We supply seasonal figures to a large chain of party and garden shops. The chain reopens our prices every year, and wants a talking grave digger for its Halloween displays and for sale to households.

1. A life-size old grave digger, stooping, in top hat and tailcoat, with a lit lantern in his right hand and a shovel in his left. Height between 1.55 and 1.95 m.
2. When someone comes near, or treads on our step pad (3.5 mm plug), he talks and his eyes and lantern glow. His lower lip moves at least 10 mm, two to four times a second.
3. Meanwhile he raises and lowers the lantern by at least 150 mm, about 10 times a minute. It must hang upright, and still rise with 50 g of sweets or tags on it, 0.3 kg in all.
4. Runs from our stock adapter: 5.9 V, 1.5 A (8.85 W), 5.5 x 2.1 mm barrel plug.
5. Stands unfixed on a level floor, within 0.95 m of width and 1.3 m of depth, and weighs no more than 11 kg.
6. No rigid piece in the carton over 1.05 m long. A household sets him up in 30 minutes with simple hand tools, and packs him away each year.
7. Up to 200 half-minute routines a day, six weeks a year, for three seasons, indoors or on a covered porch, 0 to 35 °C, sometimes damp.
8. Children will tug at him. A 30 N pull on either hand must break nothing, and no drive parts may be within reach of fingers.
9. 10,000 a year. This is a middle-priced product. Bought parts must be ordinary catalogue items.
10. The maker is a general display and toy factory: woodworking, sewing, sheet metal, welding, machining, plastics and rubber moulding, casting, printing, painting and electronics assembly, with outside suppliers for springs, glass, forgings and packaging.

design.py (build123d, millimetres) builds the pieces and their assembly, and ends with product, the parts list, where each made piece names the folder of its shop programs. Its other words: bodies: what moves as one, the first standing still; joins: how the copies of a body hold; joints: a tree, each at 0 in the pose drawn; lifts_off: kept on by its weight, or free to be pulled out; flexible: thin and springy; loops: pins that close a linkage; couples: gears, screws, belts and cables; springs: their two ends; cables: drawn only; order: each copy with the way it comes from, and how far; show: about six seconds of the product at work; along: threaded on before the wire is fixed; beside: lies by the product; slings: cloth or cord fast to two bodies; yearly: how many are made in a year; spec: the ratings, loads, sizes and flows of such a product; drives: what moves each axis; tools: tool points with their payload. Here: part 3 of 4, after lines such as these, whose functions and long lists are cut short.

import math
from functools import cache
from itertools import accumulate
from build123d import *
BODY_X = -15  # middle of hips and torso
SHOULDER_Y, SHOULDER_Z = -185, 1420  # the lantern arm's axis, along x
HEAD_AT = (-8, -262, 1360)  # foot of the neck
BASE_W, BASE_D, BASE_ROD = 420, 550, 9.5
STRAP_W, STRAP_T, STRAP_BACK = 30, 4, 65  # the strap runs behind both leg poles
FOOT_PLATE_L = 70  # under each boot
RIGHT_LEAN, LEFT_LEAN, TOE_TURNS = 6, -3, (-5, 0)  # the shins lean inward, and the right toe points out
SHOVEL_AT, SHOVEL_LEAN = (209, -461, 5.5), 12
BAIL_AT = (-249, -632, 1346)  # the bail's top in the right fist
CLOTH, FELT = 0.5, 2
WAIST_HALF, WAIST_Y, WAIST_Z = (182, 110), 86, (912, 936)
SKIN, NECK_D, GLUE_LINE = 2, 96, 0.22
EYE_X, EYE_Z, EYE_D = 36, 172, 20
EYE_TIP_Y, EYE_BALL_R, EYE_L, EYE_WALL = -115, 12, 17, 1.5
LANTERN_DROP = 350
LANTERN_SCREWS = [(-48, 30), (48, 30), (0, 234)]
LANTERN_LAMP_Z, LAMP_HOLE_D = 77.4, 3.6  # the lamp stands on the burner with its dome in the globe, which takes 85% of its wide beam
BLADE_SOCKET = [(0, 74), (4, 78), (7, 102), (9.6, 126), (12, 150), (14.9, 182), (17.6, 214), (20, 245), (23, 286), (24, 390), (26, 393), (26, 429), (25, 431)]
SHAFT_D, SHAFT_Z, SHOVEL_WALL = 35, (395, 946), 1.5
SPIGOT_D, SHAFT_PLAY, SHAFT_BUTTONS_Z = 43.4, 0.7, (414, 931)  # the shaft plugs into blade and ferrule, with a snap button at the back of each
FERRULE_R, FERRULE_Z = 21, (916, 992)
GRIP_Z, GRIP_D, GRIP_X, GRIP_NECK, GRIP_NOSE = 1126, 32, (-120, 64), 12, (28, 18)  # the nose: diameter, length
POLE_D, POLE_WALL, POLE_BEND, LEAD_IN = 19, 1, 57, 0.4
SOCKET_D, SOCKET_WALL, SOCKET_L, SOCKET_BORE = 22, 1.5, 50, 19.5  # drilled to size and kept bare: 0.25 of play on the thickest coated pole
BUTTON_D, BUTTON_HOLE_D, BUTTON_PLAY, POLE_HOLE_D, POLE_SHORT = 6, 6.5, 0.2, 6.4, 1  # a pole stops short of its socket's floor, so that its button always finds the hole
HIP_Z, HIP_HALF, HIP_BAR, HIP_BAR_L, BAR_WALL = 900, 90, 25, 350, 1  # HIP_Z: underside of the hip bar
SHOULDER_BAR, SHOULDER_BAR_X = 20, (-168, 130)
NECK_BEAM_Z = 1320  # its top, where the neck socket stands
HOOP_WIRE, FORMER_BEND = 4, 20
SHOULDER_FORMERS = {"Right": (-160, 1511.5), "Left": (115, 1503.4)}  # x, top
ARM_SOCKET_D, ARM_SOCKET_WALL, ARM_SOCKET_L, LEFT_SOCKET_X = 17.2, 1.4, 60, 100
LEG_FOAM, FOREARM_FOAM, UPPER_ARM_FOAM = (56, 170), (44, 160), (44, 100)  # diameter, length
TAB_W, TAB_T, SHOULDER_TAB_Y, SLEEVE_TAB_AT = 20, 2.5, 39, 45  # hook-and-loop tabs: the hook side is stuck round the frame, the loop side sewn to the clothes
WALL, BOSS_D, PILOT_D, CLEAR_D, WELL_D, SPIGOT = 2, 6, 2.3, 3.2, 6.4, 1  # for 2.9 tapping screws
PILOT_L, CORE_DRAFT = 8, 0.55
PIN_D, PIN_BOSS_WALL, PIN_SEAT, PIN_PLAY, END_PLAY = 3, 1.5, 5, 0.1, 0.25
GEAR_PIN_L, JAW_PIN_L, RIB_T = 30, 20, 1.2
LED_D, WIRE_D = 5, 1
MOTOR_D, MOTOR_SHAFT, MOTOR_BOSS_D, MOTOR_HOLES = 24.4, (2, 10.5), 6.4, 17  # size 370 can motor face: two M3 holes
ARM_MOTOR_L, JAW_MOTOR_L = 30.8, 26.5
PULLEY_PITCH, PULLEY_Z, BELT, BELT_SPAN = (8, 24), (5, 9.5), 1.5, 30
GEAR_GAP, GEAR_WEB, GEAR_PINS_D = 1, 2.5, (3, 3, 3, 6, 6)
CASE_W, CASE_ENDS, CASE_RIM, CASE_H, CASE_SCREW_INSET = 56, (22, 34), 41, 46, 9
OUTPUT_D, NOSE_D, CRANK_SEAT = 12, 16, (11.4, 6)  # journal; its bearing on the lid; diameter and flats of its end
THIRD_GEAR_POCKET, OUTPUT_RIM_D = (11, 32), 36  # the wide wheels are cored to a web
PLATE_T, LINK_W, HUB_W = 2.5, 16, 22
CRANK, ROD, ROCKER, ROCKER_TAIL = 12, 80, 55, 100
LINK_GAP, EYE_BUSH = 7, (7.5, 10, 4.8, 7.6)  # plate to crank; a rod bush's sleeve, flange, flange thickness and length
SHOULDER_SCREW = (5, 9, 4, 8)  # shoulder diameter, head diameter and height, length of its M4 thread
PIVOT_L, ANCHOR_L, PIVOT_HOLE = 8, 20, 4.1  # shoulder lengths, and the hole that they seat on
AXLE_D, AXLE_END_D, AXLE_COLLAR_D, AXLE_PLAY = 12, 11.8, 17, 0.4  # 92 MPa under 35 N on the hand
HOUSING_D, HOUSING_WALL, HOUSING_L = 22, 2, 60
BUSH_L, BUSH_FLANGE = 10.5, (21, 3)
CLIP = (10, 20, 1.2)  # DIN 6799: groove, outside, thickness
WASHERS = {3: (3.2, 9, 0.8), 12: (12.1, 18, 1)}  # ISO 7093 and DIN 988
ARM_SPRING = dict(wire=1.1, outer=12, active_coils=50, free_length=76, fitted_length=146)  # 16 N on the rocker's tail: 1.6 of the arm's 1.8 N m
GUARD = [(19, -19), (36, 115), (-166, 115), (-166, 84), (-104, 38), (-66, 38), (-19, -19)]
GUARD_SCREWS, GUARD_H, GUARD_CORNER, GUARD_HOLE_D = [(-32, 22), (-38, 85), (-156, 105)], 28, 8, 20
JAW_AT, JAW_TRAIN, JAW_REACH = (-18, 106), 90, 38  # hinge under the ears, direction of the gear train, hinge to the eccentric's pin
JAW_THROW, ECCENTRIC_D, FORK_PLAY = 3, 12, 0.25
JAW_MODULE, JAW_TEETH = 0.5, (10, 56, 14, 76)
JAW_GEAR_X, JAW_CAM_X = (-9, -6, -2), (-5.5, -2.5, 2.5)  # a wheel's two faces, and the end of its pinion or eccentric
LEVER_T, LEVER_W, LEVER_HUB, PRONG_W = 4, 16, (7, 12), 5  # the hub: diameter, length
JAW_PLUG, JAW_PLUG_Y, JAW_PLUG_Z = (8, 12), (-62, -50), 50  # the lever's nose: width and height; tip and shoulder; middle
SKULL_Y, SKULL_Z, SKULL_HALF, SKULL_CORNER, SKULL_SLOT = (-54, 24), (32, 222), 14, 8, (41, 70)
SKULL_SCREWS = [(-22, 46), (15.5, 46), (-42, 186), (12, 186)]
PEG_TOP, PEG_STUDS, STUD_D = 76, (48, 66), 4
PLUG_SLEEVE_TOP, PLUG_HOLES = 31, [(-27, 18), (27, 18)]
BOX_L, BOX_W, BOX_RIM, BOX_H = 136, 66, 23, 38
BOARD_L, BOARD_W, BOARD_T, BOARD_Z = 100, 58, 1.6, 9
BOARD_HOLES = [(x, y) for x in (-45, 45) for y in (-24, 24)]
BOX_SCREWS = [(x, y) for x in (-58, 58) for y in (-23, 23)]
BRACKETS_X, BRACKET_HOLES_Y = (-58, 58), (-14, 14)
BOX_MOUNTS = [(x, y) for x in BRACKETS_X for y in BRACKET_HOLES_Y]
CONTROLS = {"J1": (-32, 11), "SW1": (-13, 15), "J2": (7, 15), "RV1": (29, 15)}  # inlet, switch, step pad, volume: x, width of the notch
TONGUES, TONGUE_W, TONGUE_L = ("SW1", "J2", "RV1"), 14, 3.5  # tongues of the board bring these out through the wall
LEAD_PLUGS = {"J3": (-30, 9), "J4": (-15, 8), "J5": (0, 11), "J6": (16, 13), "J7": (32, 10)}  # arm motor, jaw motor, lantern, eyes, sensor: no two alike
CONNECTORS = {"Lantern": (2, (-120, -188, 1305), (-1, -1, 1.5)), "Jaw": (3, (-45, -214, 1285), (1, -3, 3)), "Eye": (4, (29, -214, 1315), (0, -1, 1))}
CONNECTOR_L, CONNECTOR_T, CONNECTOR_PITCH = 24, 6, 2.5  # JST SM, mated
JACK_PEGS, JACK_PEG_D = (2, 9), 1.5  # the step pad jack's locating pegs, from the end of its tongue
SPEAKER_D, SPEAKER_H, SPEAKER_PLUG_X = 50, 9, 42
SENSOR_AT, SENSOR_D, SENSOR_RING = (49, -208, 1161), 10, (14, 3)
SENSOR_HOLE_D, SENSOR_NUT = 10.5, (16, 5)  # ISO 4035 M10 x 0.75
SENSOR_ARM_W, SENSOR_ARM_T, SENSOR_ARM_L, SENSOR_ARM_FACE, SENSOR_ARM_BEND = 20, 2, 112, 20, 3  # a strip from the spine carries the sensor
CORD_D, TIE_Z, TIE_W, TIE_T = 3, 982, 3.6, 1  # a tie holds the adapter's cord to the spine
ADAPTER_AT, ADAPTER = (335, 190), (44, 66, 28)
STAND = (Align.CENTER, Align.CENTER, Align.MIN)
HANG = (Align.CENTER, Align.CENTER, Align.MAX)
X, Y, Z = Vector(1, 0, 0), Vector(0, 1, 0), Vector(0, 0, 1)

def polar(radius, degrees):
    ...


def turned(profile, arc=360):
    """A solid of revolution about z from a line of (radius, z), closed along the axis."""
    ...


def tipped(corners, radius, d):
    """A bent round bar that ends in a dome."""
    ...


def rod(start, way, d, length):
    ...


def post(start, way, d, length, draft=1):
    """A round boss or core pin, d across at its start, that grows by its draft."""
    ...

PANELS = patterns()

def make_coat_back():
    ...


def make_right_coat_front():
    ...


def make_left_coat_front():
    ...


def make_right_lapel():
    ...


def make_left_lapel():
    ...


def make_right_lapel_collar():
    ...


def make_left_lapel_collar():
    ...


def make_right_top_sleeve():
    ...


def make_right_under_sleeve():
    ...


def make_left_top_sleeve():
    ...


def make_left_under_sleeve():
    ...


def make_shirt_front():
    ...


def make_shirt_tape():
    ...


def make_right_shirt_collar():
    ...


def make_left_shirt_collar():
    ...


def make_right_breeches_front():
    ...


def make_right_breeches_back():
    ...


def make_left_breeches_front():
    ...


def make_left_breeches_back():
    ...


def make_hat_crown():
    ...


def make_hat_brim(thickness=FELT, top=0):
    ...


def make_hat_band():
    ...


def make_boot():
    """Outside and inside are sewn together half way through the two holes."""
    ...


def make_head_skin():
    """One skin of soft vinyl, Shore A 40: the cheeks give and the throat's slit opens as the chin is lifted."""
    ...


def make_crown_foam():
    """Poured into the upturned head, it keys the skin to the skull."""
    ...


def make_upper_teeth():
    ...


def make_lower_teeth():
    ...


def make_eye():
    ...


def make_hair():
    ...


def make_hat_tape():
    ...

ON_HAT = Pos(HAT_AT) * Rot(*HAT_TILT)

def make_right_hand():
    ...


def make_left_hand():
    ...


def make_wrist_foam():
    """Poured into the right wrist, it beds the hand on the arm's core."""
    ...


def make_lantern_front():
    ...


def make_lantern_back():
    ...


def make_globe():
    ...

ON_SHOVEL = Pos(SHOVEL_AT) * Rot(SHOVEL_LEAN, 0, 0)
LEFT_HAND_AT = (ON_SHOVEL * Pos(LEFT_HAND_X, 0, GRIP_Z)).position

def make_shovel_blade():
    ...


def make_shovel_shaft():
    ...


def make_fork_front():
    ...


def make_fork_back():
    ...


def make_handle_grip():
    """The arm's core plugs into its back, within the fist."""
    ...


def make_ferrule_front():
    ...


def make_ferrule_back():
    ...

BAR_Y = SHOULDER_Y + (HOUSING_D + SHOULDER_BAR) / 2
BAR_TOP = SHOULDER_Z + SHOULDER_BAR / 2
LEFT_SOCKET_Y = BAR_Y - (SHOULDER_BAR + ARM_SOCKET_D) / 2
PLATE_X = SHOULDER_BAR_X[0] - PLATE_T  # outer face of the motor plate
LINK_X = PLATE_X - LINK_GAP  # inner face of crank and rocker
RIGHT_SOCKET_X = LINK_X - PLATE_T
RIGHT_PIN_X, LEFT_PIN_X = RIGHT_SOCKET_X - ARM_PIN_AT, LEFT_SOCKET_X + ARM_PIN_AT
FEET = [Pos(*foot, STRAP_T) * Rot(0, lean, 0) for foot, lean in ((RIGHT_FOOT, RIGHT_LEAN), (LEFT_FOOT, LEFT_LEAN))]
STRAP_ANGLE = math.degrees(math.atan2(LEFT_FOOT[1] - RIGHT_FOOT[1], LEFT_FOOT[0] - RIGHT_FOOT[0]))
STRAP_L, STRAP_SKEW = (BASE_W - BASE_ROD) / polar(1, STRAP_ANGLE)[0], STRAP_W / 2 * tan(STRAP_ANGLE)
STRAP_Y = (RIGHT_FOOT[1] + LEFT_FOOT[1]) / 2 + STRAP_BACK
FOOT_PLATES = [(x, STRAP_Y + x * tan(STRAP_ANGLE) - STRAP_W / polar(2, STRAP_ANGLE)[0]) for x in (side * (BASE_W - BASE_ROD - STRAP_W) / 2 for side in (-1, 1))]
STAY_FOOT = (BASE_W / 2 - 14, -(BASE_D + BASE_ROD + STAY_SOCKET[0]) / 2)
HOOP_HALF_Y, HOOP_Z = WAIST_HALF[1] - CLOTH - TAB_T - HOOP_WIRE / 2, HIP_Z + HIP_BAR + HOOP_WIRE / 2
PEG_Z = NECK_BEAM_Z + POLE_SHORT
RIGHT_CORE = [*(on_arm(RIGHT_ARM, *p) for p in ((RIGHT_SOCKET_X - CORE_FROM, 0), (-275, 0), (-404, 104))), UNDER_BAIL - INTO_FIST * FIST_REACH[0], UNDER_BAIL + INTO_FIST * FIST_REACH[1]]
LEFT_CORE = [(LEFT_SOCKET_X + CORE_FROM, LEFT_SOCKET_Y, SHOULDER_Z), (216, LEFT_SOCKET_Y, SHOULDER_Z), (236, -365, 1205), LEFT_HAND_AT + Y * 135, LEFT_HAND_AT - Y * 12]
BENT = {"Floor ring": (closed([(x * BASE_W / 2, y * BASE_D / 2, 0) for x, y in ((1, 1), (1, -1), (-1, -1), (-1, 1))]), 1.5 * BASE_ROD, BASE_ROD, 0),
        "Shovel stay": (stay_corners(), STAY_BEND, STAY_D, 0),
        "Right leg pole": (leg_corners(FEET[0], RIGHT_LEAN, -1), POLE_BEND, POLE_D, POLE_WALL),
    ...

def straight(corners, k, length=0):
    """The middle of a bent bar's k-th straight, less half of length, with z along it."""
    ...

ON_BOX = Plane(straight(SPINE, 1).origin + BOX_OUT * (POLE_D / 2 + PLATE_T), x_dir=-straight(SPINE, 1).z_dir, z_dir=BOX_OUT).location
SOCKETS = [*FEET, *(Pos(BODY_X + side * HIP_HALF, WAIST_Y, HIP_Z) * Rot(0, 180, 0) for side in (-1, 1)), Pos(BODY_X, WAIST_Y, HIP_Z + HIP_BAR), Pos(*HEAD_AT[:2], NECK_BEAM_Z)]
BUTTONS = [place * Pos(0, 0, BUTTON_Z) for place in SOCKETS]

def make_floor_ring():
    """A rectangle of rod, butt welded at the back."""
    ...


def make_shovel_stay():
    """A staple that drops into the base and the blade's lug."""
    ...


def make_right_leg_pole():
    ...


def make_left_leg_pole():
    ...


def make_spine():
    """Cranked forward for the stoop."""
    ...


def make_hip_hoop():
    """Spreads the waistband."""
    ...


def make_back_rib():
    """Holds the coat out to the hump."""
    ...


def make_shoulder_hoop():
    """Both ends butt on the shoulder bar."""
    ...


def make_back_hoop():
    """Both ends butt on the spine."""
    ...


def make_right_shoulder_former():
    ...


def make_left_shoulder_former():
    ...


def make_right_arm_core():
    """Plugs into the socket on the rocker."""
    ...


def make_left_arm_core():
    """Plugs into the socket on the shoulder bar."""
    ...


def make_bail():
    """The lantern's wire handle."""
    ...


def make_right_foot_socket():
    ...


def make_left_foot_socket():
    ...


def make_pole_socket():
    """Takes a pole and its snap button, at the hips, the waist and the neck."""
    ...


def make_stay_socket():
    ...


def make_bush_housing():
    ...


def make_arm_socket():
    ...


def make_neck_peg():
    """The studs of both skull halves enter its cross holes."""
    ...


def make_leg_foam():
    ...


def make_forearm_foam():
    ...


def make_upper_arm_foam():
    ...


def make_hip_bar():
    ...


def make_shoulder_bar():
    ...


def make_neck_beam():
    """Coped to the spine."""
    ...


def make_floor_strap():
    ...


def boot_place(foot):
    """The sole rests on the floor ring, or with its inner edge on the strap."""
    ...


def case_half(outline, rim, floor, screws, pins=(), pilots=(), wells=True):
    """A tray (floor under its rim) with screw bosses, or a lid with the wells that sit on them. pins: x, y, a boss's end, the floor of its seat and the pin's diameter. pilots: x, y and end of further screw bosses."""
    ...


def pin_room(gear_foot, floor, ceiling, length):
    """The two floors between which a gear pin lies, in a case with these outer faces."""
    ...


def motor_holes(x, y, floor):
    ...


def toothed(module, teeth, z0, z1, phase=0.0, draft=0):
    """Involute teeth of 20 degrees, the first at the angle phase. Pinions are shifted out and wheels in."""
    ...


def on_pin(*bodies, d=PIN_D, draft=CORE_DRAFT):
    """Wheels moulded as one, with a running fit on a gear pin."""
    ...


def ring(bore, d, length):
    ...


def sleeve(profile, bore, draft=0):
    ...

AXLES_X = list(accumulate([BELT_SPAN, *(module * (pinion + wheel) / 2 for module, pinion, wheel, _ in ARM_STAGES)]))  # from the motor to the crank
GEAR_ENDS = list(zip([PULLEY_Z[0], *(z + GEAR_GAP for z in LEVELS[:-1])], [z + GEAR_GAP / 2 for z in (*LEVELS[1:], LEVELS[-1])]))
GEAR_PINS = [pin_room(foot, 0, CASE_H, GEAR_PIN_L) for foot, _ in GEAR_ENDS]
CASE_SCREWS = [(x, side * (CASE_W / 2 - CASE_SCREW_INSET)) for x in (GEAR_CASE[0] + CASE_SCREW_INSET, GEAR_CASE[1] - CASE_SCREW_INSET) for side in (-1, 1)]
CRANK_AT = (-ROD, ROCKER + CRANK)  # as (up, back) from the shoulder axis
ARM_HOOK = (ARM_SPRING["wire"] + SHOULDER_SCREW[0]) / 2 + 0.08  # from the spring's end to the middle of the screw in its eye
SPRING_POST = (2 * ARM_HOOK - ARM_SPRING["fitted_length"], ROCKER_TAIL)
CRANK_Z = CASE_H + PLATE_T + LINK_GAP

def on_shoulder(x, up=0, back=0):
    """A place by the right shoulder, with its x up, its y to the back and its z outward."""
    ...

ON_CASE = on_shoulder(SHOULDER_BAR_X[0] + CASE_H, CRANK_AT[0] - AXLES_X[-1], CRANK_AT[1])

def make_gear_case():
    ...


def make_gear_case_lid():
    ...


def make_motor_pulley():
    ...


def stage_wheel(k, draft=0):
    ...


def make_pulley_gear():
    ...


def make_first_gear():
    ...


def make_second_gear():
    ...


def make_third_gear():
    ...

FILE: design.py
def make_output_gear():
    """Die cast in zinc, so that its flats bear the crank at 120 MPa when the belt slips."""
    wheel, (foot, top), (_, pin_end) = stage_wheel(3, CORE_DRAFT), GEAR_ENDS[-1], GEAR_PINS[-1]
    with BuildPart() as gear:
        add(wheel)
        add(post((0, 0, foot + GEAR_WEB), Z, OUTPUT_RIM_D, top - foot, 2), mode=Mode.SUBTRACT)
        add(post((0, 0, top), -Z, OUTPUT_D + 1.4, top - foot - GEAR_WEB))
        fillet(gear.edges().filter_by(GeomType.CIRCLE).filter_by_position(Axis.Z, foot + 1, foot + GEAR_WEB + 1), 0.8)
        add(post((0, 0, top), Z, OUTPUT_D, CRANK_Z - top, -CORE_DRAFT))
        with BuildSketch(Plane.XY.offset(CRANK_Z)):
            Circle(CRANK_SEAT[0] / 2 - 0.02)
            Rectangle(CRANK_SEAT[1] - 0.04, CRANK_SEAT[0], mode=Mode.INTERSECT)
        extrude(amount=PLATE_T - 0.1, taper=CORE_DRAFT)
        add([post((0, 0, pin_end), -Z, GEAR_PINS_D[-1] + PIN_PLAY, CASE_H, CORE_DRAFT), post((0, 0, pin_end), Z, PILOT_D, CRANK_Z, CORE_DRAFT)], mode=Mode.SUBTRACT)
    return gear.part


def make_belt():
    lean = math.degrees(math.asin((PULLEY_PITCH[1] - PULLEY_PITCH[0]) / 2 / BELT_SPAN))
    with BuildPart() as belt:
        with BuildSketch():
            for more, mode in ((BELT / 2, Mode.ADD), (-BELT / 2, Mode.SUBTRACT)):
                at = lambda k, angle: Vector(polar(PULLEY_PITCH[k] / 2 + more, angle)) + X * k * BELT_SPAN
                with BuildLine():
                    for k in (0, 1):
                        ThreePointArc(at(k, 90 + lean), at(k, 180 - 180 * k), at(k, -90 - lean))
                    for angle in (90 + lean, -90 - lean):
                        Line(at(0, angle), at(1, angle))
                make_face(mode=mode)
        extrude(amount=BELT / 2, both=True)
    return belt.part


def link_outline(y0, y1, width=LINK_W):
    return [(x * width / 2, y, width / 2 - 0.5) for x, y in ((-1, y0 - width / 2), (1, y0 - width / 2), (1, y1 + width / 2), (-1, y1 + width / 2))]


ROCKER_SIDE = [(HUB_W / 2, -13, 10), (HUB_W / 2, ROCKER + 4, 10), (6, ROCKER_TAIL - 14, 10), (6, ROCKER_TAIL + 7, 5)]
CASE_HOLES = [(CRANK_AT[0] - AXLES_X[-1] + x, CRANK_AT[1] + y) for x, y in CASE_SCREWS]
# Stampings: corners (x, y, radius) and holes (x, y, diameter)
PLATE_FOOT = CASE_HOLES[0][0] - 8
STAMPED = {"Motor plate": ([(*p, GUARD_CORNER) for p in (*GUARD[:3], (-184, 96), (PLATE_FOOT, 96), (PLATE_FOOT, GUARD[5][1]), *GUARD[5:])],
                           [(0, 0, HOUSING_D - 2 * HOUSING_WALL + 0.3), (*CRANK_AT, NOSE_D + 0.3), (*SPRING_POST, PIVOT_HOLE), *((*p, 3.4) for p in CASE_HOLES + GUARD_SCREWS), (-128, CRANK_AT[1], 30), (-174, CRANK_AT[1], 30)]),
           "Crank": (link_outline(4 - CRANK, 1, HUB_W), [(0, -CRANK, PIVOT_HOLE)]),
           "Foot plate": ([(x, y * STRAP_W / 2, STRAP_T) for x, y in ((-FOOT_PLATE_L, -1), (STRAP_SKEW, -1), (-STRAP_SKEW, 1), (-FOOT_PLATE_L, 1))], []),
           "Box bracket": (link_outline(*BRACKET_HOLES_Y), [(0, y, 4) for y in BRACKET_HOLES_Y]),
           "Connecting rod": (link_outline(0, ROD), [(0, y, EYE_BUSH[0]) for y in (0, ROD)]),
           "Rocker": (ROCKER_SIDE + [(-x, y, r) for x, y, r in ROCKER_SIDE[::-1]], [(0, 0, AXLE_D), (0, ROCKER, PIVOT_HOLE), (0, ROCKER_TAIL, PIVOT_HOLE)])}


def stamping(name, thickness=PLATE_T):
    corners, holes = STAMPED[name]
    with BuildPart() as piece:
        with BuildSketch() as flat:
            add(Face(Wire.make_polygon([c[:2] for c in corners])))
            for x, y, radius in corners:
                fillet(flat.vertices().sort_by_distance((x, y, 0))[0], radius)
            for x, y, d in holes:
                with Locations((x, y)):
                    Circle(d / 2, mode=Mode.SUBTRACT)
        extrude(amount=thickness, dir=Z)
        if name == "Crank":
            with BuildSketch():
                Circle(CRANK_SEAT[0] / 2)
                Rectangle(CRANK_SEAT[1], CRANK_SEAT[0], mode=Mode.INTERSECT)
            extrude(amount=PLATE_T, mode=Mode.SUBTRACT)
    return piece.part


def make_motor_plate():
    return stamping("Motor plate")


def make_foot_plate():
    """Carries a foot socket, in the corner between the floor ring and the strap."""
    return stamping("Foot plate", STRAP_T)


def make_box_bracket():
    """Welded across the spine; it carries the control box."""
    return stamping("Box bracket")


def make_crank():
    """Driven by two flats on the output gear."""
    return stamping("Crank")


def make_connecting_rod():
    return stamping("Connecting rod")


def make_rocker():
    """Its tail takes the spring that carries most of the arm's weight."""
    return stamping("Rocker")


def guard_body(wall=0.0):
    with BuildPart() as body:
        with BuildSketch() as rim:
            Polygon(*GUARD, align=None)
            fillet(rim.vertices(), GUARD_CORNER)
            if wall:
                offset(amount=-wall)
        extrude(amount=GUARD_H - wall, taper=1.5)
        fillet(body.edges().group_by(Axis.Z)[-1], 3 - wall)
    return body.part


def make_link_guard():
    outer, room = guard_body(), guard_body(WALL)
    with BuildPart() as guard:
        add(outer)
        add(room, mode=Mode.SUBTRACT)
        add(post((0, 0, GUARD_H), -Z, GUARD_HOLE_D, WALL), mode=Mode.SUBTRACT)
        for up, back in GUARD_SCREWS:
            add(post((up, back, 0), Z, BOSS_D, GUARD_H - WALL, CORE_DRAFT))
            add([post((up, back, 0), Z, PILOT_D + 0.1, PILOT_L, -CORE_DRAFT), post((up, back, PILOT_L), Z, CLEAR_D + 0.1, GUARD_H, CORE_DRAFT)], mode=Mode.SUBTRACT)
    return guard.part


def make_rod_bush():
    d, flange, thick, length = EYE_BUSH
    return sleeve([(flange / 2 - 0.1, 0), (flange / 2, thick), (d / 2 + 0.045, thick), (d / 2 + 0.045, length - 0.4), (d / 2 - 0.3, length)], SHOULDER_SCREW[0] + 0.2)


def make_shoulder_bush():
    (flange, thick), seat = BUSH_FLANGE, HOUSING_D / 2 - HOUSING_WALL + 0.04
    return sleeve([(flange / 2 - 0.1, -thick), (flange / 2, 0), (seat, 0), (seat, BUSH_L - thick - 0.6), (seat - 0.6, BUSH_L - thick)], AXLE_D + 0.15, CORE_DRAFT)


CLIP_X = SHOULDER_BAR_X[0] + HOUSING_L + BUSH_FLANGE[1] + WASHERS[AXLE_D][2] + AXLE_PLAY
# The shoulder shaft as (diameter, end) from its inner end; z is 0 at the rocker's seat
AXLE_START = LINK_X - CLIP_X - 4
AXLE_STEPS = [(AXLE_D, LINK_X - CLIP_X - CLIP[2] - 0.1), (CLIP[0], LINK_X - CLIP_X), (AXLE_D, BUSH_FLANGE[1] - LINK_GAP + AXLE_PLAY), (AXLE_COLLAR_D, 0), (AXLE_END_D, 2 * PLATE_T)]
AXLE_CHAMFER = 0.5


def make_shoulder_shaft():
    with BuildPart() as shaft:
        for (d, end), start in zip(AXLE_STEPS, [AXLE_START, *(z for _, z in AXLE_STEPS)]):
            with Locations((0, 0, start)):
                Cylinder(d / 2, end - start, align=STAND)
        rims = shaft.edges().filter_by(GeomType.CIRCLE).sort_by(Axis.Z)
        chamfer([rims[0], rims[-1]], AXLE_CHAMFER)
    return shaft.part


def make_arm_spring():
    wire, outer, length = ARM_SPRING["wire"], ARM_SPRING["outer"], ARM_SPRING["fitted_length"]
    eye = (outer - wire) / 2
    body = ring(outer - 2 * wire, outer, length - 3 * eye)
    with BuildPart() as spring:
        add(Pos(0, 0, 1.5 * eye) * body)
        with BuildSketch(Plane.XZ):
            with Locations((0, eye), (0, length - eye)):
                Circle(outer / 2)
                Circle(outer / 2 - wire, mode=Mode.SUBTRACT)
            Rectangle(outer, length, align=(Align.CENTER, Align.MIN), mode=Mode.INTERSECT)
        extrude(amount=wire / 2, both=True)
    return spring.part


# ================================================================ jaw drive
ON_SKULL = Plane(HEAD_AT, x_dir=Y, z_dir=X).location
SKULL = (*SKULL_Y, *SKULL_Z, SKULL_CORNER)
JAW_CAM_AT, JAW_GEAR_AT, JAW_MOTOR_AT = (tuple(Vector(JAW_AT) + Vector(polar(JAW_REACH + JAW_MODULE * sum(JAW_TEETH[k:]) / 2, JAW_TRAIN)))[:2] for k in (4, 2, 0))
JAW_AXLES = [(JAW_AT, (-LEVER_HUB[1] / 2, LEVER_HUB[1] / 2)), (JAW_CAM_AT, JAW_CAM_X[::2]), (JAW_GEAR_AT, JAW_GEAR_X[::2])]  # each with the ends of what turns on it
JAW_PINS = [pin_room(foot, -SKULL_HALF, SKULL_HALF, JAW_PIN_L) for _, (foot, _) in JAW_AXLES]
JAW_SWING = 2 * math.degrees(math.asin(JAW_THROW / JAW_REACH))
FORK_ANGLE = JAW_TRAIN + JAW_SWING / 2
ECCENTRIC_AT = polar(JAW_THROW, FORK_ANGLE + 90)


def skull_openings():
    """Where the neck peg and the jaw's stem pass through the seam."""
    with BuildPart() as slot:
        with BuildSketch():
            with Locations((SKULL_Y[0], sum(SKULL_SLOT) / 2)):
                Rectangle(4 * WALL, SKULL_SLOT[1] - SKULL_SLOT[0])
        extrude(amount=JAW_PLUG[0] / 2 + WALL + 1, both=True, taper=3)
    return [slot.part, rod((0, SKULL_Z[0] - 1, 0), Y, POLE_D + 0.1, 2 * WALL)]


def skull_half(side):
    shell = case_half(SKULL, 0, side * SKULL_HALF, SKULL_SCREWS, [(*at, ends[side > 0] + side * END_PLAY, pin[side > 0], PIN_D) for (at, ends), pin in zip(JAW_AXLES, JAW_PINS)])
    openings, stud_tip = skull_openings(), POLE_D / 2 - 3
    with BuildPart() as half:
        add(shell)
        add(openings, mode=Mode.SUBTRACT)
        add([post((0, z, side * stud_tip), side * Z, STUD_D, SKULL_HALF - WALL - stud_tip) for z in PEG_STUDS])
    return half.part


def make_skull_right():
    shell = skull_half(-1)
    with BuildPart() as half:
        add(shell)
        add(motor_holes(*JAW_MOTOR_AT, -SKULL_HALF), mode=Mode.SUBTRACT)
    return half.part


def make_skull_left():
    return skull_half(1)


def make_jaw_pinion():
    teeth = toothed(JAW_MODULE, JAW_TEETH[0], JAW_GEAR_X[0] - 1, JAW_GEAR_X[1] + 1, JAW_TRAIN + 180)
    with BuildPart() as pinion:
        add(teeth)
        Cylinder(MOTOR_SHAFT[0] / 2 - 0.025, 40, mode=Mode.SUBTRACT)
    return pinion.part


def make_jaw_gear():
    return on_pin(toothed(JAW_MODULE, JAW_TEETH[1], *JAW_GEAR_X[:2], JAW_TRAIN + 180 / JAW_TEETH[1]), toothed(JAW_MODULE, JAW_TEETH[2], *JAW_GEAR_X[1:], JAW_TRAIN + 180))


def make_jaw_eccentric():
    _, face, end = JAW_CAM_X
    with BuildPart() as eccentric:
        add(rod((*ECCENTRIC_AT, face), Z, ECCENTRIC_D, end - face))
        add(post((*ECCENTRIC_AT, face), Z, ECCENTRIC_D - 2 * WALL, end - face) - post((0, 0, end), -Z, PIN_D + 2 * WALL, end - face), mode=Mode.SUBTRACT)
    return on_pin(toothed(JAW_MODULE, JAW_TEETH[3], *JAW_CAM_X[:2], JAW_TRAIN + 180 / JAW_TEETH[3]), eccentric.part)


def make_jaw_lever():
    (tip, shoulder), middle = (y - JAW_AT[0] for y in JAW_PLUG_Y), JAW_PLUG_Z - JAW_AT[1]
    gap, end = ECCENTRIC_D + FORK_PLAY, JAW_REACH + JAW_THROW + 3
    with BuildPart() as lever:
        with BuildSketch():
            with Locations(Rot(0, 0, FORK_ANGLE)):
                with Locations((JAW_REACH / 2, 0)):
                    SlotCenterToCenter(JAW_REACH, LEVER_W)
                with Locations((JAW_REACH + 10, 0)):
                    SlotCenterToCenter(2 * JAW_THROW + 22, gap + 2 * PRONG_W)
                    SlotCenterToCenter(2 * JAW_THROW + 22, gap, mode=Mode.SUBTRACT)
                with Locations((end, 0)):
                    Rectangle(40, 40, align=(Align.MIN, Align.CENTER), mode=Mode.SUBTRACT)
            SlotCenterPoint(((shoulder + LEVER_W / 2) / 2, middle / 2), (0, 0), LEVER_W)
            with Locations((shoulder, middle)):
                Rectangle(LEVER_W / 2, LEVER_W, align=(Align.MIN, Align.CENTER))
                Rectangle(shoulder - tip - 0.5, JAW_PLUG[1] - WALL, align=(Align.MAX, Align.CENTER))
        extrude(amount=LEVER_T / 2, both=True, taper=CORE_DRAFT)
        with BuildSketch():  # two flanges make the nose fill the stem
            with Locations(*(((tip + shoulder) / 2 + 0.5, middle + side * (JAW_PLUG[1] - WALL) / 2) for side in (-1, 1))):
                Rectangle(shoulder - tip + 1, WALL)
        extrude(amount=JAW_PLUG[0] / 2, both=True, taper=CORE_DRAFT)
        add([post((0, 0, side * LEVER_HUB[1] / 2), -side * Z, LEVER_HUB[0], LEVER_HUB[1] / 2) for side in (-1, 1)])
    return on_pin(lever.part)


PLUG_SEAT = PEG_Z + SOCKET_L - HEAD_AT[2]  # just clear of the neck socket


def make_neck_plug():
    rim, top = NECK_D / 2 - SKIN - 0.03, PLUG_SEAT + WALL
    cup = turned([(0, PLUG_SEAT), (rim - WALL - 0.15, PLUG_SEAT), (rim - WALL, 0), (rim, 0), (rim - 0.13, top), (POLE_D / 2 + WALL + 0.2, top), (POLE_D / 2 + WALL, PLUG_SLEEVE_TOP)])
    with BuildPart() as plug:
        with BuildSketch(Plane.XY.offset(top)):
            with PolarLocations(0, 3):
                Rectangle(2 * rim, WALL)
        extrude(amount=PLUG_SLEEVE_TOP - top - 2, taper=1)
        with Locations((0, 0, top)):
            Cone(rim - 4, POLE_D / 2, PLUG_SLEEVE_TOP - top - 2, align=STAND, mode=Mode.INTERSECT)
        add(cup)
        add(post((0, 0, PLUG_SLEEVE_TOP), -Z, POLE_D + 0.04, PLUG_SLEEVE_TOP, CORE_DRAFT), mode=Mode.SUBTRACT)
        add([rod((x, y, PLUG_SEAT), Z, 9, WALL) for x, y in PLUG_HOLES], mode=Mode.SUBTRACT)
    return plug.part


# ================================================================ control box
CONTROL_BOX = (-BOX_L / 2, BOX_L / 2, -BOX_W / 2, BOX_W / 2, 7)


def box_notches():
    with BuildPart() as notches:
        for side, row in ((-1, CONTROLS), (1, LEAD_PLUGS)):
            for name, (x, width) in row.items():
                sill = BOARD_Z - 0.3 if name in TONGUES else BOARD_Z + BOARD_T
                with BuildSketch(Plane.XZ.offset(-side * BOX_W / 2)):
                    Polygon((x - width / 2, sill), (x + width / 2, sill), (x + width / 2 + 0.7, BOX_RIM), (x - width / 2 - 0.7, BOX_RIM), align=None)
                extrude(amount=WALL + 1, both=True)
    return notches.part


def make_control_box():
    tray, notches = case_half(CONTROL_BOX, BOX_RIM, 0, BOX_SCREWS, pilots=[(x, y, BOARD_Z) for x, y in BOARD_HOLES + BOX_MOUNTS]), box_notches()
    with BuildPart() as box:
        add(tray)
        add(notches, mode=Mode.SUBTRACT)
        add([rod((x, y, 0), Z, PILOT_D + 0.1, WALL) for x, y in BOX_MOUNTS], mode=Mode.SUBTRACT)
    return box.part


def make_control_box_lid():
    shell, seat = case_half(CONTROL_BOX, BOX_RIM, BOX_H, BOX_SCREWS), ring(SPEAKER_D + 0.3, SPEAKER_D + 2.7, 2.5)
    with BuildPart() as lid:
        add(shell)
        add(Pos(0, 0, BOX_H - WALL - 2.5) * seat)
        with BuildSketch(Plane.XY.offset(BOX_H)):
            for k in (1, 2, 3):
                with PolarLocations(6.5 * k, 6 * k):
                    Circle(1.5)
        extrude(amount=-WALL, mode=Mode.SUBTRACT)
    return lid.part


def board_outline():
    tongues = [(CONTROLS[name][0] + x * TONGUE_W / 2, -BOARD_W / 2 - out * TONGUE_L) for name in TONGUES for x, out in ((-1, 0), (-1, 1), (1, 1), (1, 0))]
    return tongues + [(x * BOARD_L / 2, y * BOARD_W / 2) for x, y in ((1, -1), (1, 1), (-1, 1), (-1, -1))]


def make_board():
    with BuildPart() as board:
        with BuildSketch():
            Polygon(*board_outline(), align=None)
            with Locations(*BOARD_HOLES):
                Circle(CLEAR_D / 2, mode=Mode.SUBTRACT)
            with Locations(*((CONTROLS["J2"][0], y - BOARD_W / 2 - TONGUE_L) for y in JACK_PEGS)):
                Circle(JACK_PEG_D / 2, mode=Mode.SUBTRACT)
        extrude(amount=BOARD_T)
    return board.part


ON_SENSOR = Plane(SENSOR_AT, x_dir=X, z_dir=PANELS["Shirt front"][2].z_dir).location * Pos(0, 0, -CLOTH - SENSOR_NUT[1])  # the front of the sensor's arm
SENSOR_LENS = SENSOR_NUT[1] + CLOTH + SENSOR_RING[1]
SENSOR_ARM_X = BODY_X + (POLE_D + SENSOR_ARM_T) / 2 - SENSOR_AT[0]
SENSOR_ARM = [(x, 0, z - SENSOR_ARM_T / 2) for x, z in ((0, 0), (-SENSOR_ARM_FACE, 0), (SENSOR_ARM_X, SENSOR_ARM_X + SENSOR_ARM_FACE), (SENSOR_ARM_X, -SENSOR_ARM_L))]  # the middle of the strip


def make_sensor_arm():
    with BuildPart() as arm:
        with BuildLine() as path:
            FilletPolyline(*SENSOR_ARM, radius=SENSOR_ARM_BEND)
        with BuildSketch(Plane(SENSOR_ARM[0], x_dir=Y, z_dir=-X)):
            Rectangle(SENSOR_ARM_W, SENSOR_ARM_T)
        sweep(path=path.wire())
        Cylinder(SENSOR_ARM_W / 2, SENSOR_ARM_T, align=HANG)
        fillet(arm.edges().filter_by(Axis.X).group_by(Axis.Z)[0], SENSOR_ARM_BEND)
        Cylinder(SENSOR_HOLE_D / 2, SENSOR_ARM_T, align=HANG, mode=Mode.SUBTRACT)
    return arm.part


# ================================================================ bought parts
def make_motor_can(length):
    can = turned([(5, -length - 1), (5, -length), (MOTOR_D / 2, -length), (MOTOR_D / 2, -0.6), (MOTOR_D / 2 - 0.6, 0), (MOTOR_BOSS_D / 2, 0), (MOTOR_BOSS_D / 2, 1.7)])
    with BuildPart() as motor:
        add(can)
        add([rod((0, 0, 2), -Z, MOTOR_SHAFT[0] + 0.06, length), *(rod((0, side * MOTOR_HOLES / 2, 0), -Z, 3, 4) for side in (-1, 1))], mode=Mode.SUBTRACT)
    return motor.part


def make_motor_shaft(length):
    return turned([(MOTOR_SHAFT[0] / 2, 2.05 - length), (MOTOR_SHAFT[0] / 2, MOTOR_SHAFT[1])])


def make_pan_screw(d, length):
    tip = [(0.3, -length), (d / 2, 2.3 - length)] if d < 3 else [(1.15, -length), (d / 2, 0.35 - length)]
    body = turned([*tip, (d / 2, 0), (d / 2 + 1.3, 0), (d / 2 + 1.3, 1.2), (1.7, 2.4)])
    with BuildPart() as screw:
        add(body)
        with BuildSketch(Plane.XY.offset(2.4)):
            Rectangle(2.8, 0.7)
            Rectangle(0.7, 2.8)
        extrude(amount=-1.4, mode=Mode.SUBTRACT)
    return screw.part


def socket_screw(profile, key):
    body = turned(profile)
    with BuildPart() as screw:
        add(body)
        with BuildSketch(Plane.XY.offset(profile[-1][1])):
            RegularPolygon(key / 2, 6, major_radius=False)
        extrude(amount=-2.5, mode=Mode.SUBTRACT)
    return screw.part


def make_shoulder_screw(length):
    d, head, high, thread = SHOULDER_SCREW
    return socket_screw([(2, -thread), (2, 0), (d / 2, 0), (d / 2, length), (head / 2, length), (head / 2, length + high)], 2.5)


def make_arm_screw():
    return socket_screw([(2.5, -25), (2.5, 0), (4.25, 0), (4.25, 5)], 4)  # ISO 4762 M5 x 25


def make_locknut(d):
    flats, hexagon, high = {4: (7, 3.2, 5), 5: (8, 4.7, 6.2)}[d]  # ISO 10511
    with BuildPart() as nut:
        with BuildSketch():
            RegularPolygon(flats / 2, 6, major_radius=False)
        extrude(amount=hexagon)
        Cylinder(0.44 * flats, high, align=STAND)
        Cylinder(d / 2, 3 * d, mode=Mode.SUBTRACT)
    return nut.part


def make_pin(d, length):
    edge = d / 10
    return turned([(d / 2 - edge, 0), (d / 2, edge), (d / 2, length - edge), (d / 2 - edge, length)])


def make_e_clip():
    blank = ring(*CLIP)
    with BuildPart() as clip:
        add(blank)
        with Locations((CLIP[1] / 2, 0)):
            Box(CLIP[1], 0.7 * CLIP[0], 4, mode=Mode.SUBTRACT)
    return clip.part


def make_snap_button(bore, socket_d):
    seat, strip, length = math.sqrt(bore ** 2 / 4 - 2.5 ** 2) - 0.02, 0.4, 30
    button = turned([(BUTTON_D / 2, seat - strip), (BUTTON_D / 2, socket_d / 2 + 0.8), (BUTTON_D / 2 - 1.2, socket_d / 2 + 2)])
    with BuildPart() as clip:
        with BuildSketch(Plane.YZ):
            Polygon((seat, -4), (seat, 4), (0, length), (-seat, 4), (-seat, -4), (strip - seat, -4), (strip - seat, 4), (0, length - strip * (length - 4) / seat), (seat - strip, 4), (seat - strip, -4), align=None)
        extrude(amount=2.5, both=True)
        add(Rot(-90, 0, 0) * button)
    return clip.part

def make_led():
    dome = tipped([(0, 0, 1), (0, 0, 6.1)], 0, LED_D)
    with BuildPart() as led:
        Cylinder(2.9, 1, align=STAND)
        Box(3, 0.5, 4, align=HANG)
        add(dome)
    return led.part


def make_speaker():
    radius = SPEAKER_D / 2
    return turned([(10, -SPEAKER_H), (10, -5.5), (radius - 3, -2.5), (radius, -2.5), (radius, 0), (radius - 2.5, 0), (8, -3.5)])


def make_sensor():
    return turned([(SENSOR_D / 2 + 2, -22), (SENSOR_D / 2 + 2, -SENSOR_ARM_T), (SENSOR_D / 2, -SENSOR_ARM_T), (SENSOR_D / 2, SENSOR_LENS), (4, SENSOR_LENS), (2.5, SENSOR_LENS + 2)])


def make_sensor_nut():
    with BuildPart() as nut:
        with BuildSketch():
            RegularPolygon(SENSOR_NUT[0] / 2, 6, major_radius=False)
            Circle(SENSOR_D / 2, mode=Mode.SUBTRACT)
        extrude(amount=SENSOR_NUT[1])
    return nut.part


def make_tab(bore):
    return ring(bore + 0.04, bore + 2 * TAB_T, TAB_W)


def make_cable_tie():
    with BuildPart() as tie:
        with BuildSketch():
            for more, mode in ((TIE_T, Mode.ADD), (0, Mode.SUBTRACT)):
                Circle(POLE_D / 2 + more, mode=mode)
                with Locations((POLE_D / 2, 0)):
                    SlotOverall(2 * (CORD_D + more), CORD_D + 2 * more, mode=mode)
            with Locations((-POLE_D / 2 - 2.5, 0)):
                Rectangle(4, 5)
        extrude(amount=TIE_W / 2, both=True)
    return tie.part


def make_connector(name):
    width = CONNECTOR_PITCH * (CONNECTORS[name][0] + 1)
    with BuildPart() as pair:
        Box(width - 2, CONNECTOR_T - 2, CONNECTOR_L)
        with Locations((0, 0, -CONNECTOR_L / 2)):
            Box(width, CONNECTOR_T, 17, align=STAND)
        with Locations((0, CONNECTOR_T / 2, 0)):  # the latch
            Box(3, 4, CONNECTOR_L / 2, align=STAND)
    return pair.part


def make_adapter():
    width, length, high = ADAPTER
    with BuildPart() as adapter:
        Box(width, length, high, align=STAND)
        fillet(adapter.edges(), 4)
        with Locations(*((x, length / 2 + 8, high / 2) for x in (-6.35, 6.35))):  # NEMA 1-15 blades
            Box(1.5, 16, 6.3)
    return adapter.part


# ================================================================ assembly
ON_HEAD = Pos(HEAD_AT)
ON_LANTERN = Pos(BAIL_AT) * Pos(0, 0, -LANTERN_DROP)
ON_JAW_MOTOR = ON_SKULL * Pos(*JAW_MOTOR_AT, -SKULL_HALF)
EYES = [ON_HEAD * Pos(x, EYE_TIP_Y + EYE_L, EYE_Z) * Rot(90, 0, 0) for x in (-EYE_X, EYE_X)]
ROD_EYES = [on_shoulder(LINK_X - PLATE_T, up, ROCKER) for up in (-ROD, 0)]
ARM_PINS = [Pos(RIGHT_PIN_X, SHOULDER_Y, SHOULDER_Z), Pos(LEFT_PIN_X, LEFT_SOCKET_Y, SHOULDER_Z)]
PIVOTS = [*ROD_EYES, on_shoulder(LINK_X - PLATE_T, 0, ROCKER_TAIL)]
ARM_SPRING_FOOT = Vector(LINK_X - PLATE_T - PIVOT_L + 1, SHOULDER_Y + ROCKER_TAIL, SHOULDER_Z + SPRING_POST[0] - ARM_HOOK)
ON_CONNECTOR = {name: Plane(at, x_dir=Y.cross(Vector(way)), z_dir=way).location for name, (_, at, way) in CONNECTORS.items()}
ALONG_X, FLIP = Rot(0, 90, 0), Rot(180, 0, 0)


def worn(name):
    return PANELS[name][2].location


if __name__ == "__main__":
    boot, socket, button, eye, led = make_boot(), make_pole_socket(), make_snap_button(POLE_D - 2 * POLE_WALL, SOCKET_D), make_eye(), make_led()
    case_screw, motor_screw, shoulder_screw = make_pan_screw(2.9, 9.5), make_pan_screw(3, 5), make_shoulder_screw(PIVOT_L)
    assembly = Compound(children=[
        Pos(0, 0, BASE_ROD / 2) * make_floor_ring(),  # Floor ring-1
        Pos(0, STRAP_Y, STRAP_T / 2) * Rot(0, 0, STRAP_ANGLE) * make_floor_strap(),  # Floor strap-1
        *[Pos(*at) * Rot(0, 0, 90) * make_foot_plate() for at in FOOT_PLATES],  # Foot plate
        FEET[0] * make_right_foot_socket(),  # Right foot socket-1
        FEET[1] * make_left_foot_socket(),  # Left foot socket-1
        Pos(*STAY_FOOT, 0) * make_stay_socket(),  # Stay socket-1
        *[boot_place(foot) * Rot(0, 0, turn) * boot for foot, turn in zip(FEET, TOE_TURNS)],  # Boot
        Pos() * make_right_leg_pole(),  # Right leg pole-1
        Pos() * make_left_leg_pole(),  # Left leg pole-1
        *[straight(BENT[leg][0], k, LEG_FOAM[1]).location * make_leg_foam() for leg, k in (("Right leg pole", 1), ("Left leg pole", 2))],  # Leg foam
        *[place * button for place in BUTTONS],  # Snap button
        *[place * socket for place in SOCKETS[2:]],  # Pole socket
        Pos(BODY_X - HIP_BAR_L / 2, WAIST_Y, HIP_Z + HIP_BAR / 2) * ALONG_X * make_hip_bar(),  # Hip bar-1
        Pos(BODY_X, WAIST_Y, HOOP_Z) * make_hip_hoop(),  # Hip hoop-1
        Pos() * make_spine(),  # Spine-1
        Pos(SHOULDER_BAR_X[0], BAR_Y, SHOULDER_Z) * ALONG_X * make_shoulder_bar(),  # Shoulder bar-1
        Pos(BODY_X, BAR_Y, NECK_BEAM_Z - HIP_BAR / 2) * Rot(0, 0, math.degrees(math.atan2(HEAD_AT[0] - BODY_X, BAR_Y - HEAD_AT[1]))) * Rot(90, 0, 0) * make_neck_beam(),  # Neck beam-1
        Pos(BODY_X, 0, 0) * make_back_rib(),  # Back rib-1
        Pos(BODY_X, 0, 0) * make_shoulder_hoop(),  # Shoulder hoop-1
        Pos(BODY_X, 0, 0) * make_back_hoop(),  # Back hoop-1
        Pos(SHOULDER_FORMERS["Right"][0], BAR_Y, BAR_TOP + HOOP_WIRE / 2) * make_right_shoulder_former(),  # Right shoulder former-1
        Pos(SHOULDER_FORMERS["Left"][0], BAR_Y, BAR_TOP + HOOP_WIRE / 2) * make_left_shoulder_former(),  # Left shoulder former-1
        on_shoulder(SHOULDER_BAR_X[0]) * make_motor_plate(),  # Motor plate-1
        on_shoulder(SHOULDER_BAR_X[0] + HOUSING_L) * make_bush_housing(),  # Bush housing-1
        *[place * make_arm_socket() for place in (on_shoulder(RIGHT_SOCKET_X), Pos(LEFT_SOCKET_X, LEFT_SOCKET_Y, SHOULDER_Z) * ALONG_X)],  # Arm socket

        ON_CASE * make_gear_case(),  # Gear case-1
        ON_CASE * make_gear_case_lid(),  # Gear case lid-1
        ON_CASE * make_motor_can(ARM_MOTOR_L),  # Arm motor-1
        ON_CASE * make_motor_shaft(ARM_MOTOR_L),  # Arm motor rotor-1
        ON_CASE * make_motor_pulley(),  # Motor pulley-1
        ON_CASE * Pos(0, 0, sum(PULLEY_Z) / 2) * make_belt(),  # Belt-1
        *[ON_CASE * Pos(AXLES_X[k], 0, GEAR_PINS[k][0]) * make_pin(GEAR_PINS_D[k], GEAR_PIN_L) for k in (0, 1, 2)],  # Gear pin
        *[ON_CASE * Pos(AXLES_X[k], 0, GEAR_PINS[k][0]) * make_pin(GEAR_PINS_D[k], GEAR_PIN_L) for k in (3, 4)],  # Output pin
        ON_CASE * Pos(AXLES_X[0], 0) * make_pulley_gear(),  # Pulley gear-1
        ON_CASE * Pos(AXLES_X[1], 0) * make_first_gear(),  # First gear-1
        ON_CASE * Pos(AXLES_X[2], 0) * make_second_gear(),  # Second gear-1
        ON_CASE * Pos(AXLES_X[3], 0) * make_third_gear(),  # Third gear-1
        ON_CASE * Pos(AXLES_X[4], 0) * make_output_gear(),  # Output gear-1
        *[on_shoulder(PLATE_X, *hole) * make_pan_screw(2.9, 13) for hole in CASE_HOLES],  # Plate screw
        on_shoulder(LINK_X, *CRANK_AT) * make_crank(),  # Crank-1
        on_shoulder(LINK_X - PLATE_T, *CRANK_AT) * ring(*WASHERS[3]),  # Crank washer-1
        on_shoulder(LINK_X - PLATE_T - WASHERS[3][2], *CRANK_AT) * case_screw,  # Crank screw-1
        ROD_EYES[1] * Pos(0, 0, EYE_BUSH[2]) * Rot(0, 0, 90) * make_connecting_rod(),  # Connecting rod-1
        *[place * make_rod_bush() for place in ROD_EYES],  # Rod bush
        *[place * shoulder_screw for place in PIVOTS],  # Shoulder screw
        on_shoulder(PLATE_X, *SPRING_POST) * make_shoulder_screw(ANCHOR_L),  # Anchor screw-1
        *[place * Pos(0, 0, -PLATE_T) * FLIP * make_locknut(4) for place in (*PIVOTS, on_shoulder(PLATE_X, *SPRING_POST))],  # Link nut
        on_shoulder(LINK_X) * make_rocker(),  # Rocker-1
        on_shoulder(LINK_X) * make_shoulder_shaft(),  # Shoulder shaft-1
        *[place * make_shoulder_bush() for place in (on_shoulder(PLATE_X) * FLIP, on_shoulder(SHOULDER_BAR_X[0] + HOUSING_L))],  # Shoulder bush
        on_shoulder(CLIP_X) * ring(*WASHERS[AXLE_D]),  # Shaft washer-1
        on_shoulder(CLIP_X + CLIP[2]) * make_e_clip(),  # E-clip-1
        Pos(ARM_SPRING_FOOT) * Rot(0, 0, 90) * make_arm_spring(),  # Arm spring-1
        on_shoulder(PLATE_X) * make_link_guard(),  # Link guard-1
        *[on_shoulder(SHOULDER_BAR_X[0], *hole) * FLIP * case_screw for hole in GUARD_SCREWS],  # Guard screw

        Pos() * make_right_arm_core(),  # Right arm core-1
        Pos() * make_left_arm_core(),  # Left arm core-1
        *[place * Pos(0, 0, ARM_SOCKET_D / 2) * make_arm_screw() for place in ARM_PINS],  # Arm screw
        *[place * Pos(0, 0, -ARM_SOCKET_D / 2) * FLIP * make_locknut(5) for place in ARM_PINS],  # Arm nut
        *[straight(core, 1, UPPER_ARM_FOAM[1]).location * make_upper_arm_foam() for core in (RIGHT_CORE, LEFT_CORE)],  # Upper arm foam
        *[straight(core, 2, FOREARM_FOAM[1]).location * make_forearm_foam() for core in (RIGHT_CORE, LEFT_CORE)],  # Forearm foam
        Pos(BAIL_AT) * make_right_hand(),  # Right hand-1
        Pos(BAIL_AT) * make_wrist_foam(),  # Wrist foam-1
        Pos(LEFT_HAND_AT) * make_left_hand(),  # Left hand-1

        Pos(BAIL_AT) * make_bail(),  # Bail-1
        ON_LANTERN * Rot(0, 0, 180) * make_lantern_front(),  # Lantern front-1
        ON_LANTERN * make_lantern_back(),  # Lantern back-1
        ON_LANTERN * make_globe(),  # Globe-1
        ON_LANTERN * Pos(0, 0, LANTERN_LAMP_Z) * led,  # Lantern LED-1
        *[ON_LANTERN * Pos(x, WALL, z) * Rot(-90, 0, 0) * case_screw for x, z in LANTERN_SCREWS],  # Lantern screw

        ON_SHOVEL * make_shovel_blade(),  # Shovel blade-1
        ON_SHOVEL * make_shovel_shaft(),  # Shovel shaft-1
        ON_SHOVEL * Pos(0, 0, SHAFT_BUTTONS_Z[0]) * make_snap_button(SPIGOT_D - 2 * SHOVEL_WALL, 2 * BLADE_SOCKET[-2][0]),  # Blade button-1
        ON_SHOVEL * Pos(0, 0, SHAFT_BUTTONS_Z[1]) * Rot(0, 180, 0) * make_snap_button(SHAFT_D - 2 * SHOVEL_WALL, 2 * FERRULE_R),  # Handle button-1
        ON_SHOVEL * make_ferrule_back(),  # Ferrule back-1
        ON_SHOVEL * Rot(0, 0, 180) * make_ferrule_front(),  # Ferrule front-1
        ON_SHOVEL * make_fork_front(),  # Fork front-1
        ON_SHOVEL * make_fork_back(),  # Fork back-1
        ON_SHOVEL * Pos(0, 0, GRIP_Z) * Rot(-SHOVEL_LEAN, 0, 0) * ALONG_X * make_handle_grip(),  # Handle grip-1
        Pos() * make_shovel_stay(),  # Shovel stay-1

        Pos(*HEAD_AT[:2], PEG_Z) * make_neck_peg(),  # Neck peg-1
        ON_HEAD * make_neck_plug(),  # Neck plug-1
        ON_SKULL * make_skull_right(),  # Skull right-1
        ON_SKULL * make_skull_left(),  # Skull left-1
        *[ON_SKULL * Pos(y, z, SPIGOT + WALL) * case_screw for y, z in SKULL_SCREWS],  # Skull screw
        ON_JAW_MOTOR * make_motor_can(JAW_MOTOR_L),  # Jaw motor-1
        ON_JAW_MOTOR * make_motor_shaft(JAW_MOTOR_L),  # Jaw motor rotor-1
        *[motor * Pos(0, side * MOTOR_HOLES / 2, WALL) * motor_screw for motor in (ON_CASE, ON_JAW_MOTOR) for side in (-1, 1)],  # Motor screw
        ON_SKULL * Pos(*JAW_MOTOR_AT) * make_jaw_pinion(),  # Jaw pinion-1
        ON_SKULL * Pos(*JAW_GEAR_AT) * make_jaw_gear(),  # Jaw gear-1
        ON_SKULL * Pos(*JAW_CAM_AT) * make_jaw_eccentric(),  # Jaw eccentric-1
        ON_SKULL * Pos(*JAW_AT) * make_jaw_lever(),  # Jaw lever-1
        *[ON_SKULL * Pos(*at, foot) * make_pin(PIN_D, JAW_PIN_L) for (at, _), (foot, _) in zip(JAW_AXLES, JAW_PINS)],  # Jaw pin
        ON_HEAD * make_head_skin(),  # Head skin-1
        ON_HEAD * make_crown_foam(),  # Crown foam-1
        ON_HEAD * make_upper_teeth(),  # Upper teeth-1
        ON_HEAD * make_lower_teeth(),  # Lower teeth-1
        *[place * eye for place in EYES],  # Eye
        *[place * Pos(0, 0, -1) * led for place in EYES],  # Eye LED
        ON_HEAD * make_hair(),  # Hair-1
        ON_HEAD * make_hat_tape(),  # Hat tape-1
        ON_HAT * make_hat_crown(),  # Hat crown-1
        ON_HAT * make_hat_brim(),  # Hat brim-1
        ON_HAT * make_hat_band(),  # Hat band-1
        worn("Right shirt collar") * make_right_shirt_collar(),  # Right shirt collar-1
        worn("Left shirt collar") * make_left_shirt_collar(),  # Left shirt collar-1

        ON_BOX * make_control_box(),  # Control box-1
        ON_BOX * make_control_box_lid(),  # Control box lid-1
        ON_BOX * Pos(0, 0, BOARD_Z) * make_board(),  # Board-1
        ON_BOX * Pos(0, 0, BOX_H - WALL) * make_speaker(),  # Speaker-1
        *[ON_BOX * Pos(x, y, BOARD_Z + BOARD_T) * make_pan_screw(2.9, 8) for x, y in BOARD_HOLES],  # Board screw
        *[ON_BOX * Pos(x, y, BOX_RIM + SPIGOT + WALL) * case_screw for x, y in BOX_SCREWS],  # Box screw
        *[ON_BOX * Pos(x, 0, -PLATE_T) * make_box_bracket() for x in BRACKETS_X],  # Box bracket
        *[ON_BOX * Pos(x, y, -PLATE_T) * FLIP * case_screw for x, y in BOX_MOUNTS],  # Bracket screw
        Pos(BODY_X, WAIST_Y, TIE_Z) * make_cable_tie(),  # Cable tie-1
        ON_SENSOR * make_sensor_arm(),  # Sensor arm-1
        ON_SENSOR * make_sensor(),  # Motion sensor-1
        ON_SENSOR * make_sensor_nut(),  # Sensor nut-1
        ON_SENSOR * Pos(0, 0, SENSOR_NUT[1] + CLOTH) * ring(SENSOR_D, *SENSOR_RING),  # Sensor ring-1
        ON_CONNECTOR["Lantern"] * make_connector("Lantern"),  # Lantern connector-1
        ON_CONNECTOR["Jaw"] * make_connector("Jaw"),  # Jaw connector-1
        ON_CONNECTOR["Eye"] * make_connector("Eye"),  # Eye connector-1
        Pos(*ADAPTER_AT) * make_adapter(),  # Adapter-1

        *[Pos(BODY_X - TAB_W / 2, WAIST_Y + side * HOOP_HALF_Y, HOOP_Z) * ALONG_X * make_tab(HOOP_WIRE) for side in (-1, 1)],  # Waist tab
        *[Pos(x, BAR_Y + SHOULDER_TAB_Y, top + HOOP_WIRE / 2) * Rot(-90, 0, 0) * make_tab(HOOP_WIRE) for x, top in SHOULDER_FORMERS.values()],  # Shoulder tab
        straight(RIGHT_CORE, 2, FOREARM_FOAM[1]).location * Pos(0, 0, SLEEVE_TAB_AT) * make_tab(FOREARM_FOAM[0]),  # Sleeve tab-1
        worn("Right breeches front") * make_right_breeches_front(),  # Right breeches front-1
        worn("Right breeches back") * make_right_breeches_back(),  # Right breeches back-1
        worn("Left breeches front") * make_left_breeches_front(),  # Left breeches front-1
        worn("Left breeches back") * make_left_breeches_back(),  # Left breeches back-1
        worn("Shirt front") * make_shirt_front(),  # Shirt front-1
        Pos() * make_shirt_tape(),  # Shirt tape-1
        worn("Coat back") * make_coat_back(),  # Coat back-1
        worn("Right coat front") * make_right_coat_front(),  # Right coat front-1
        worn("Left coat front") * make_left_coat_front(),  # Left coat front-1
        worn("Right lapel") * make_right_lapel(),  # Right lapel-1
        worn("Left lapel") * make_left_lapel(),  # Left lapel-1
        worn("Right lapel collar") * make_right_lapel_collar(),  # Right lapel collar-1
        worn("Left lapel collar") * make_left_lapel_collar(),  # Left lapel collar-1
        worn("Right top sleeve") * make_right_top_sleeve(),  # Right top sleeve-1
        worn("Right under sleeve") * make_right_under_sleeve(),  # Right under sleeve-1
        worn("Left top sleeve") * make_left_top_sleeve(),  # Left top sleeve-1
        worn("Left under sleeve") * make_left_under_sleeve(),  # Left under sleeve-1
    ])


# ================================================================ product
def copies(name, count, first=1):
    return [f"{name}-{k}" for k in range(first, first + count)]


def copy_of(name):
    return name if name[-1].isdigit() or name[0] == "@" else f"{name}-1"


def made(material, finish, *names, **more):
    return {name: {"folder": name.lower().replace(" ", "_"), "material": material, "finish": finish, **more} for name in names}


def joined(how, first, *others):
    return [[copy_of(other), copy_of(first), how] for other in others]


def put(*names, way=None, travel=60, **more):
    return {"put": [copy_of(n) for n in names], **({"from": list(way), "travel": travel} if way is not None else {}), **more}


def group(name, *steps):
    return {"group": name, "steps": list(steps)}


def sewn(name, first, *panels):
    return group(name, put(first), *(put(n, way=PANELS[n][2].z_dir if n in PANELS else X, travel=120) for n in panels))


def point(place, *offset):
    return list((place * Pos(*offset)).position)


def hinge(name, at, on="frame", **more):
    return {"name": name, "type": "hinge", "on": on, "moves": name, "at": list(at), "axis": [1, 0, 0], **more}


def lead(d, *stops, finish="black rubber"):
    """A cable through points on the frame, or through (body, point)."""
    bodies, points = zip(*((s[0], Vector(s[1])) if isinstance(s, tuple) and isinstance(s[0], str) else ("frame", Vector(s)) for s in stops))
    ways = [(points[min(k + 1, len(points) - 1)] - points[max(k - 1, 0)]).normalized() for k in range(len(points))]
    return {"d": d, "finish": finish, "through": [[body, list(p), list(way)] for body, p, way in zip(bodies, points, ways)]}


def from_box(plug, pin=0):
    side, (x, _) = (1, LEAD_PLUGS[plug]) if plug in LEAD_PLUGS else (-1, CONTROLS[plug])
    return [point(ON_BOX, x + pin, side * y, BOARD_Z + BOARD_T + (2.5 if side > 0 else 6)) for y in (BOARD_W / 2 - 2, BOX_W / 2 + 8, BOX_W / 2 + 30)]


def up_neck(hole, pin):
    return [point(ON_HEAD * Pos(pin, 0, 0), *PLUG_HOLES[hole], z) for z in (-10, 30, 70)]


def at_connector(name, pin, end):
    """A core's way into a connector's socket (end -1), or out of its plug (end 1)."""
    return [point(ON_CONNECTOR[name], pin * (CONNECTORS[name][0] - 1) * CONNECTOR_PITCH / 2, 0, end * (CONNECTOR_L / 2 + out)) for out in (0, 10)][::end]
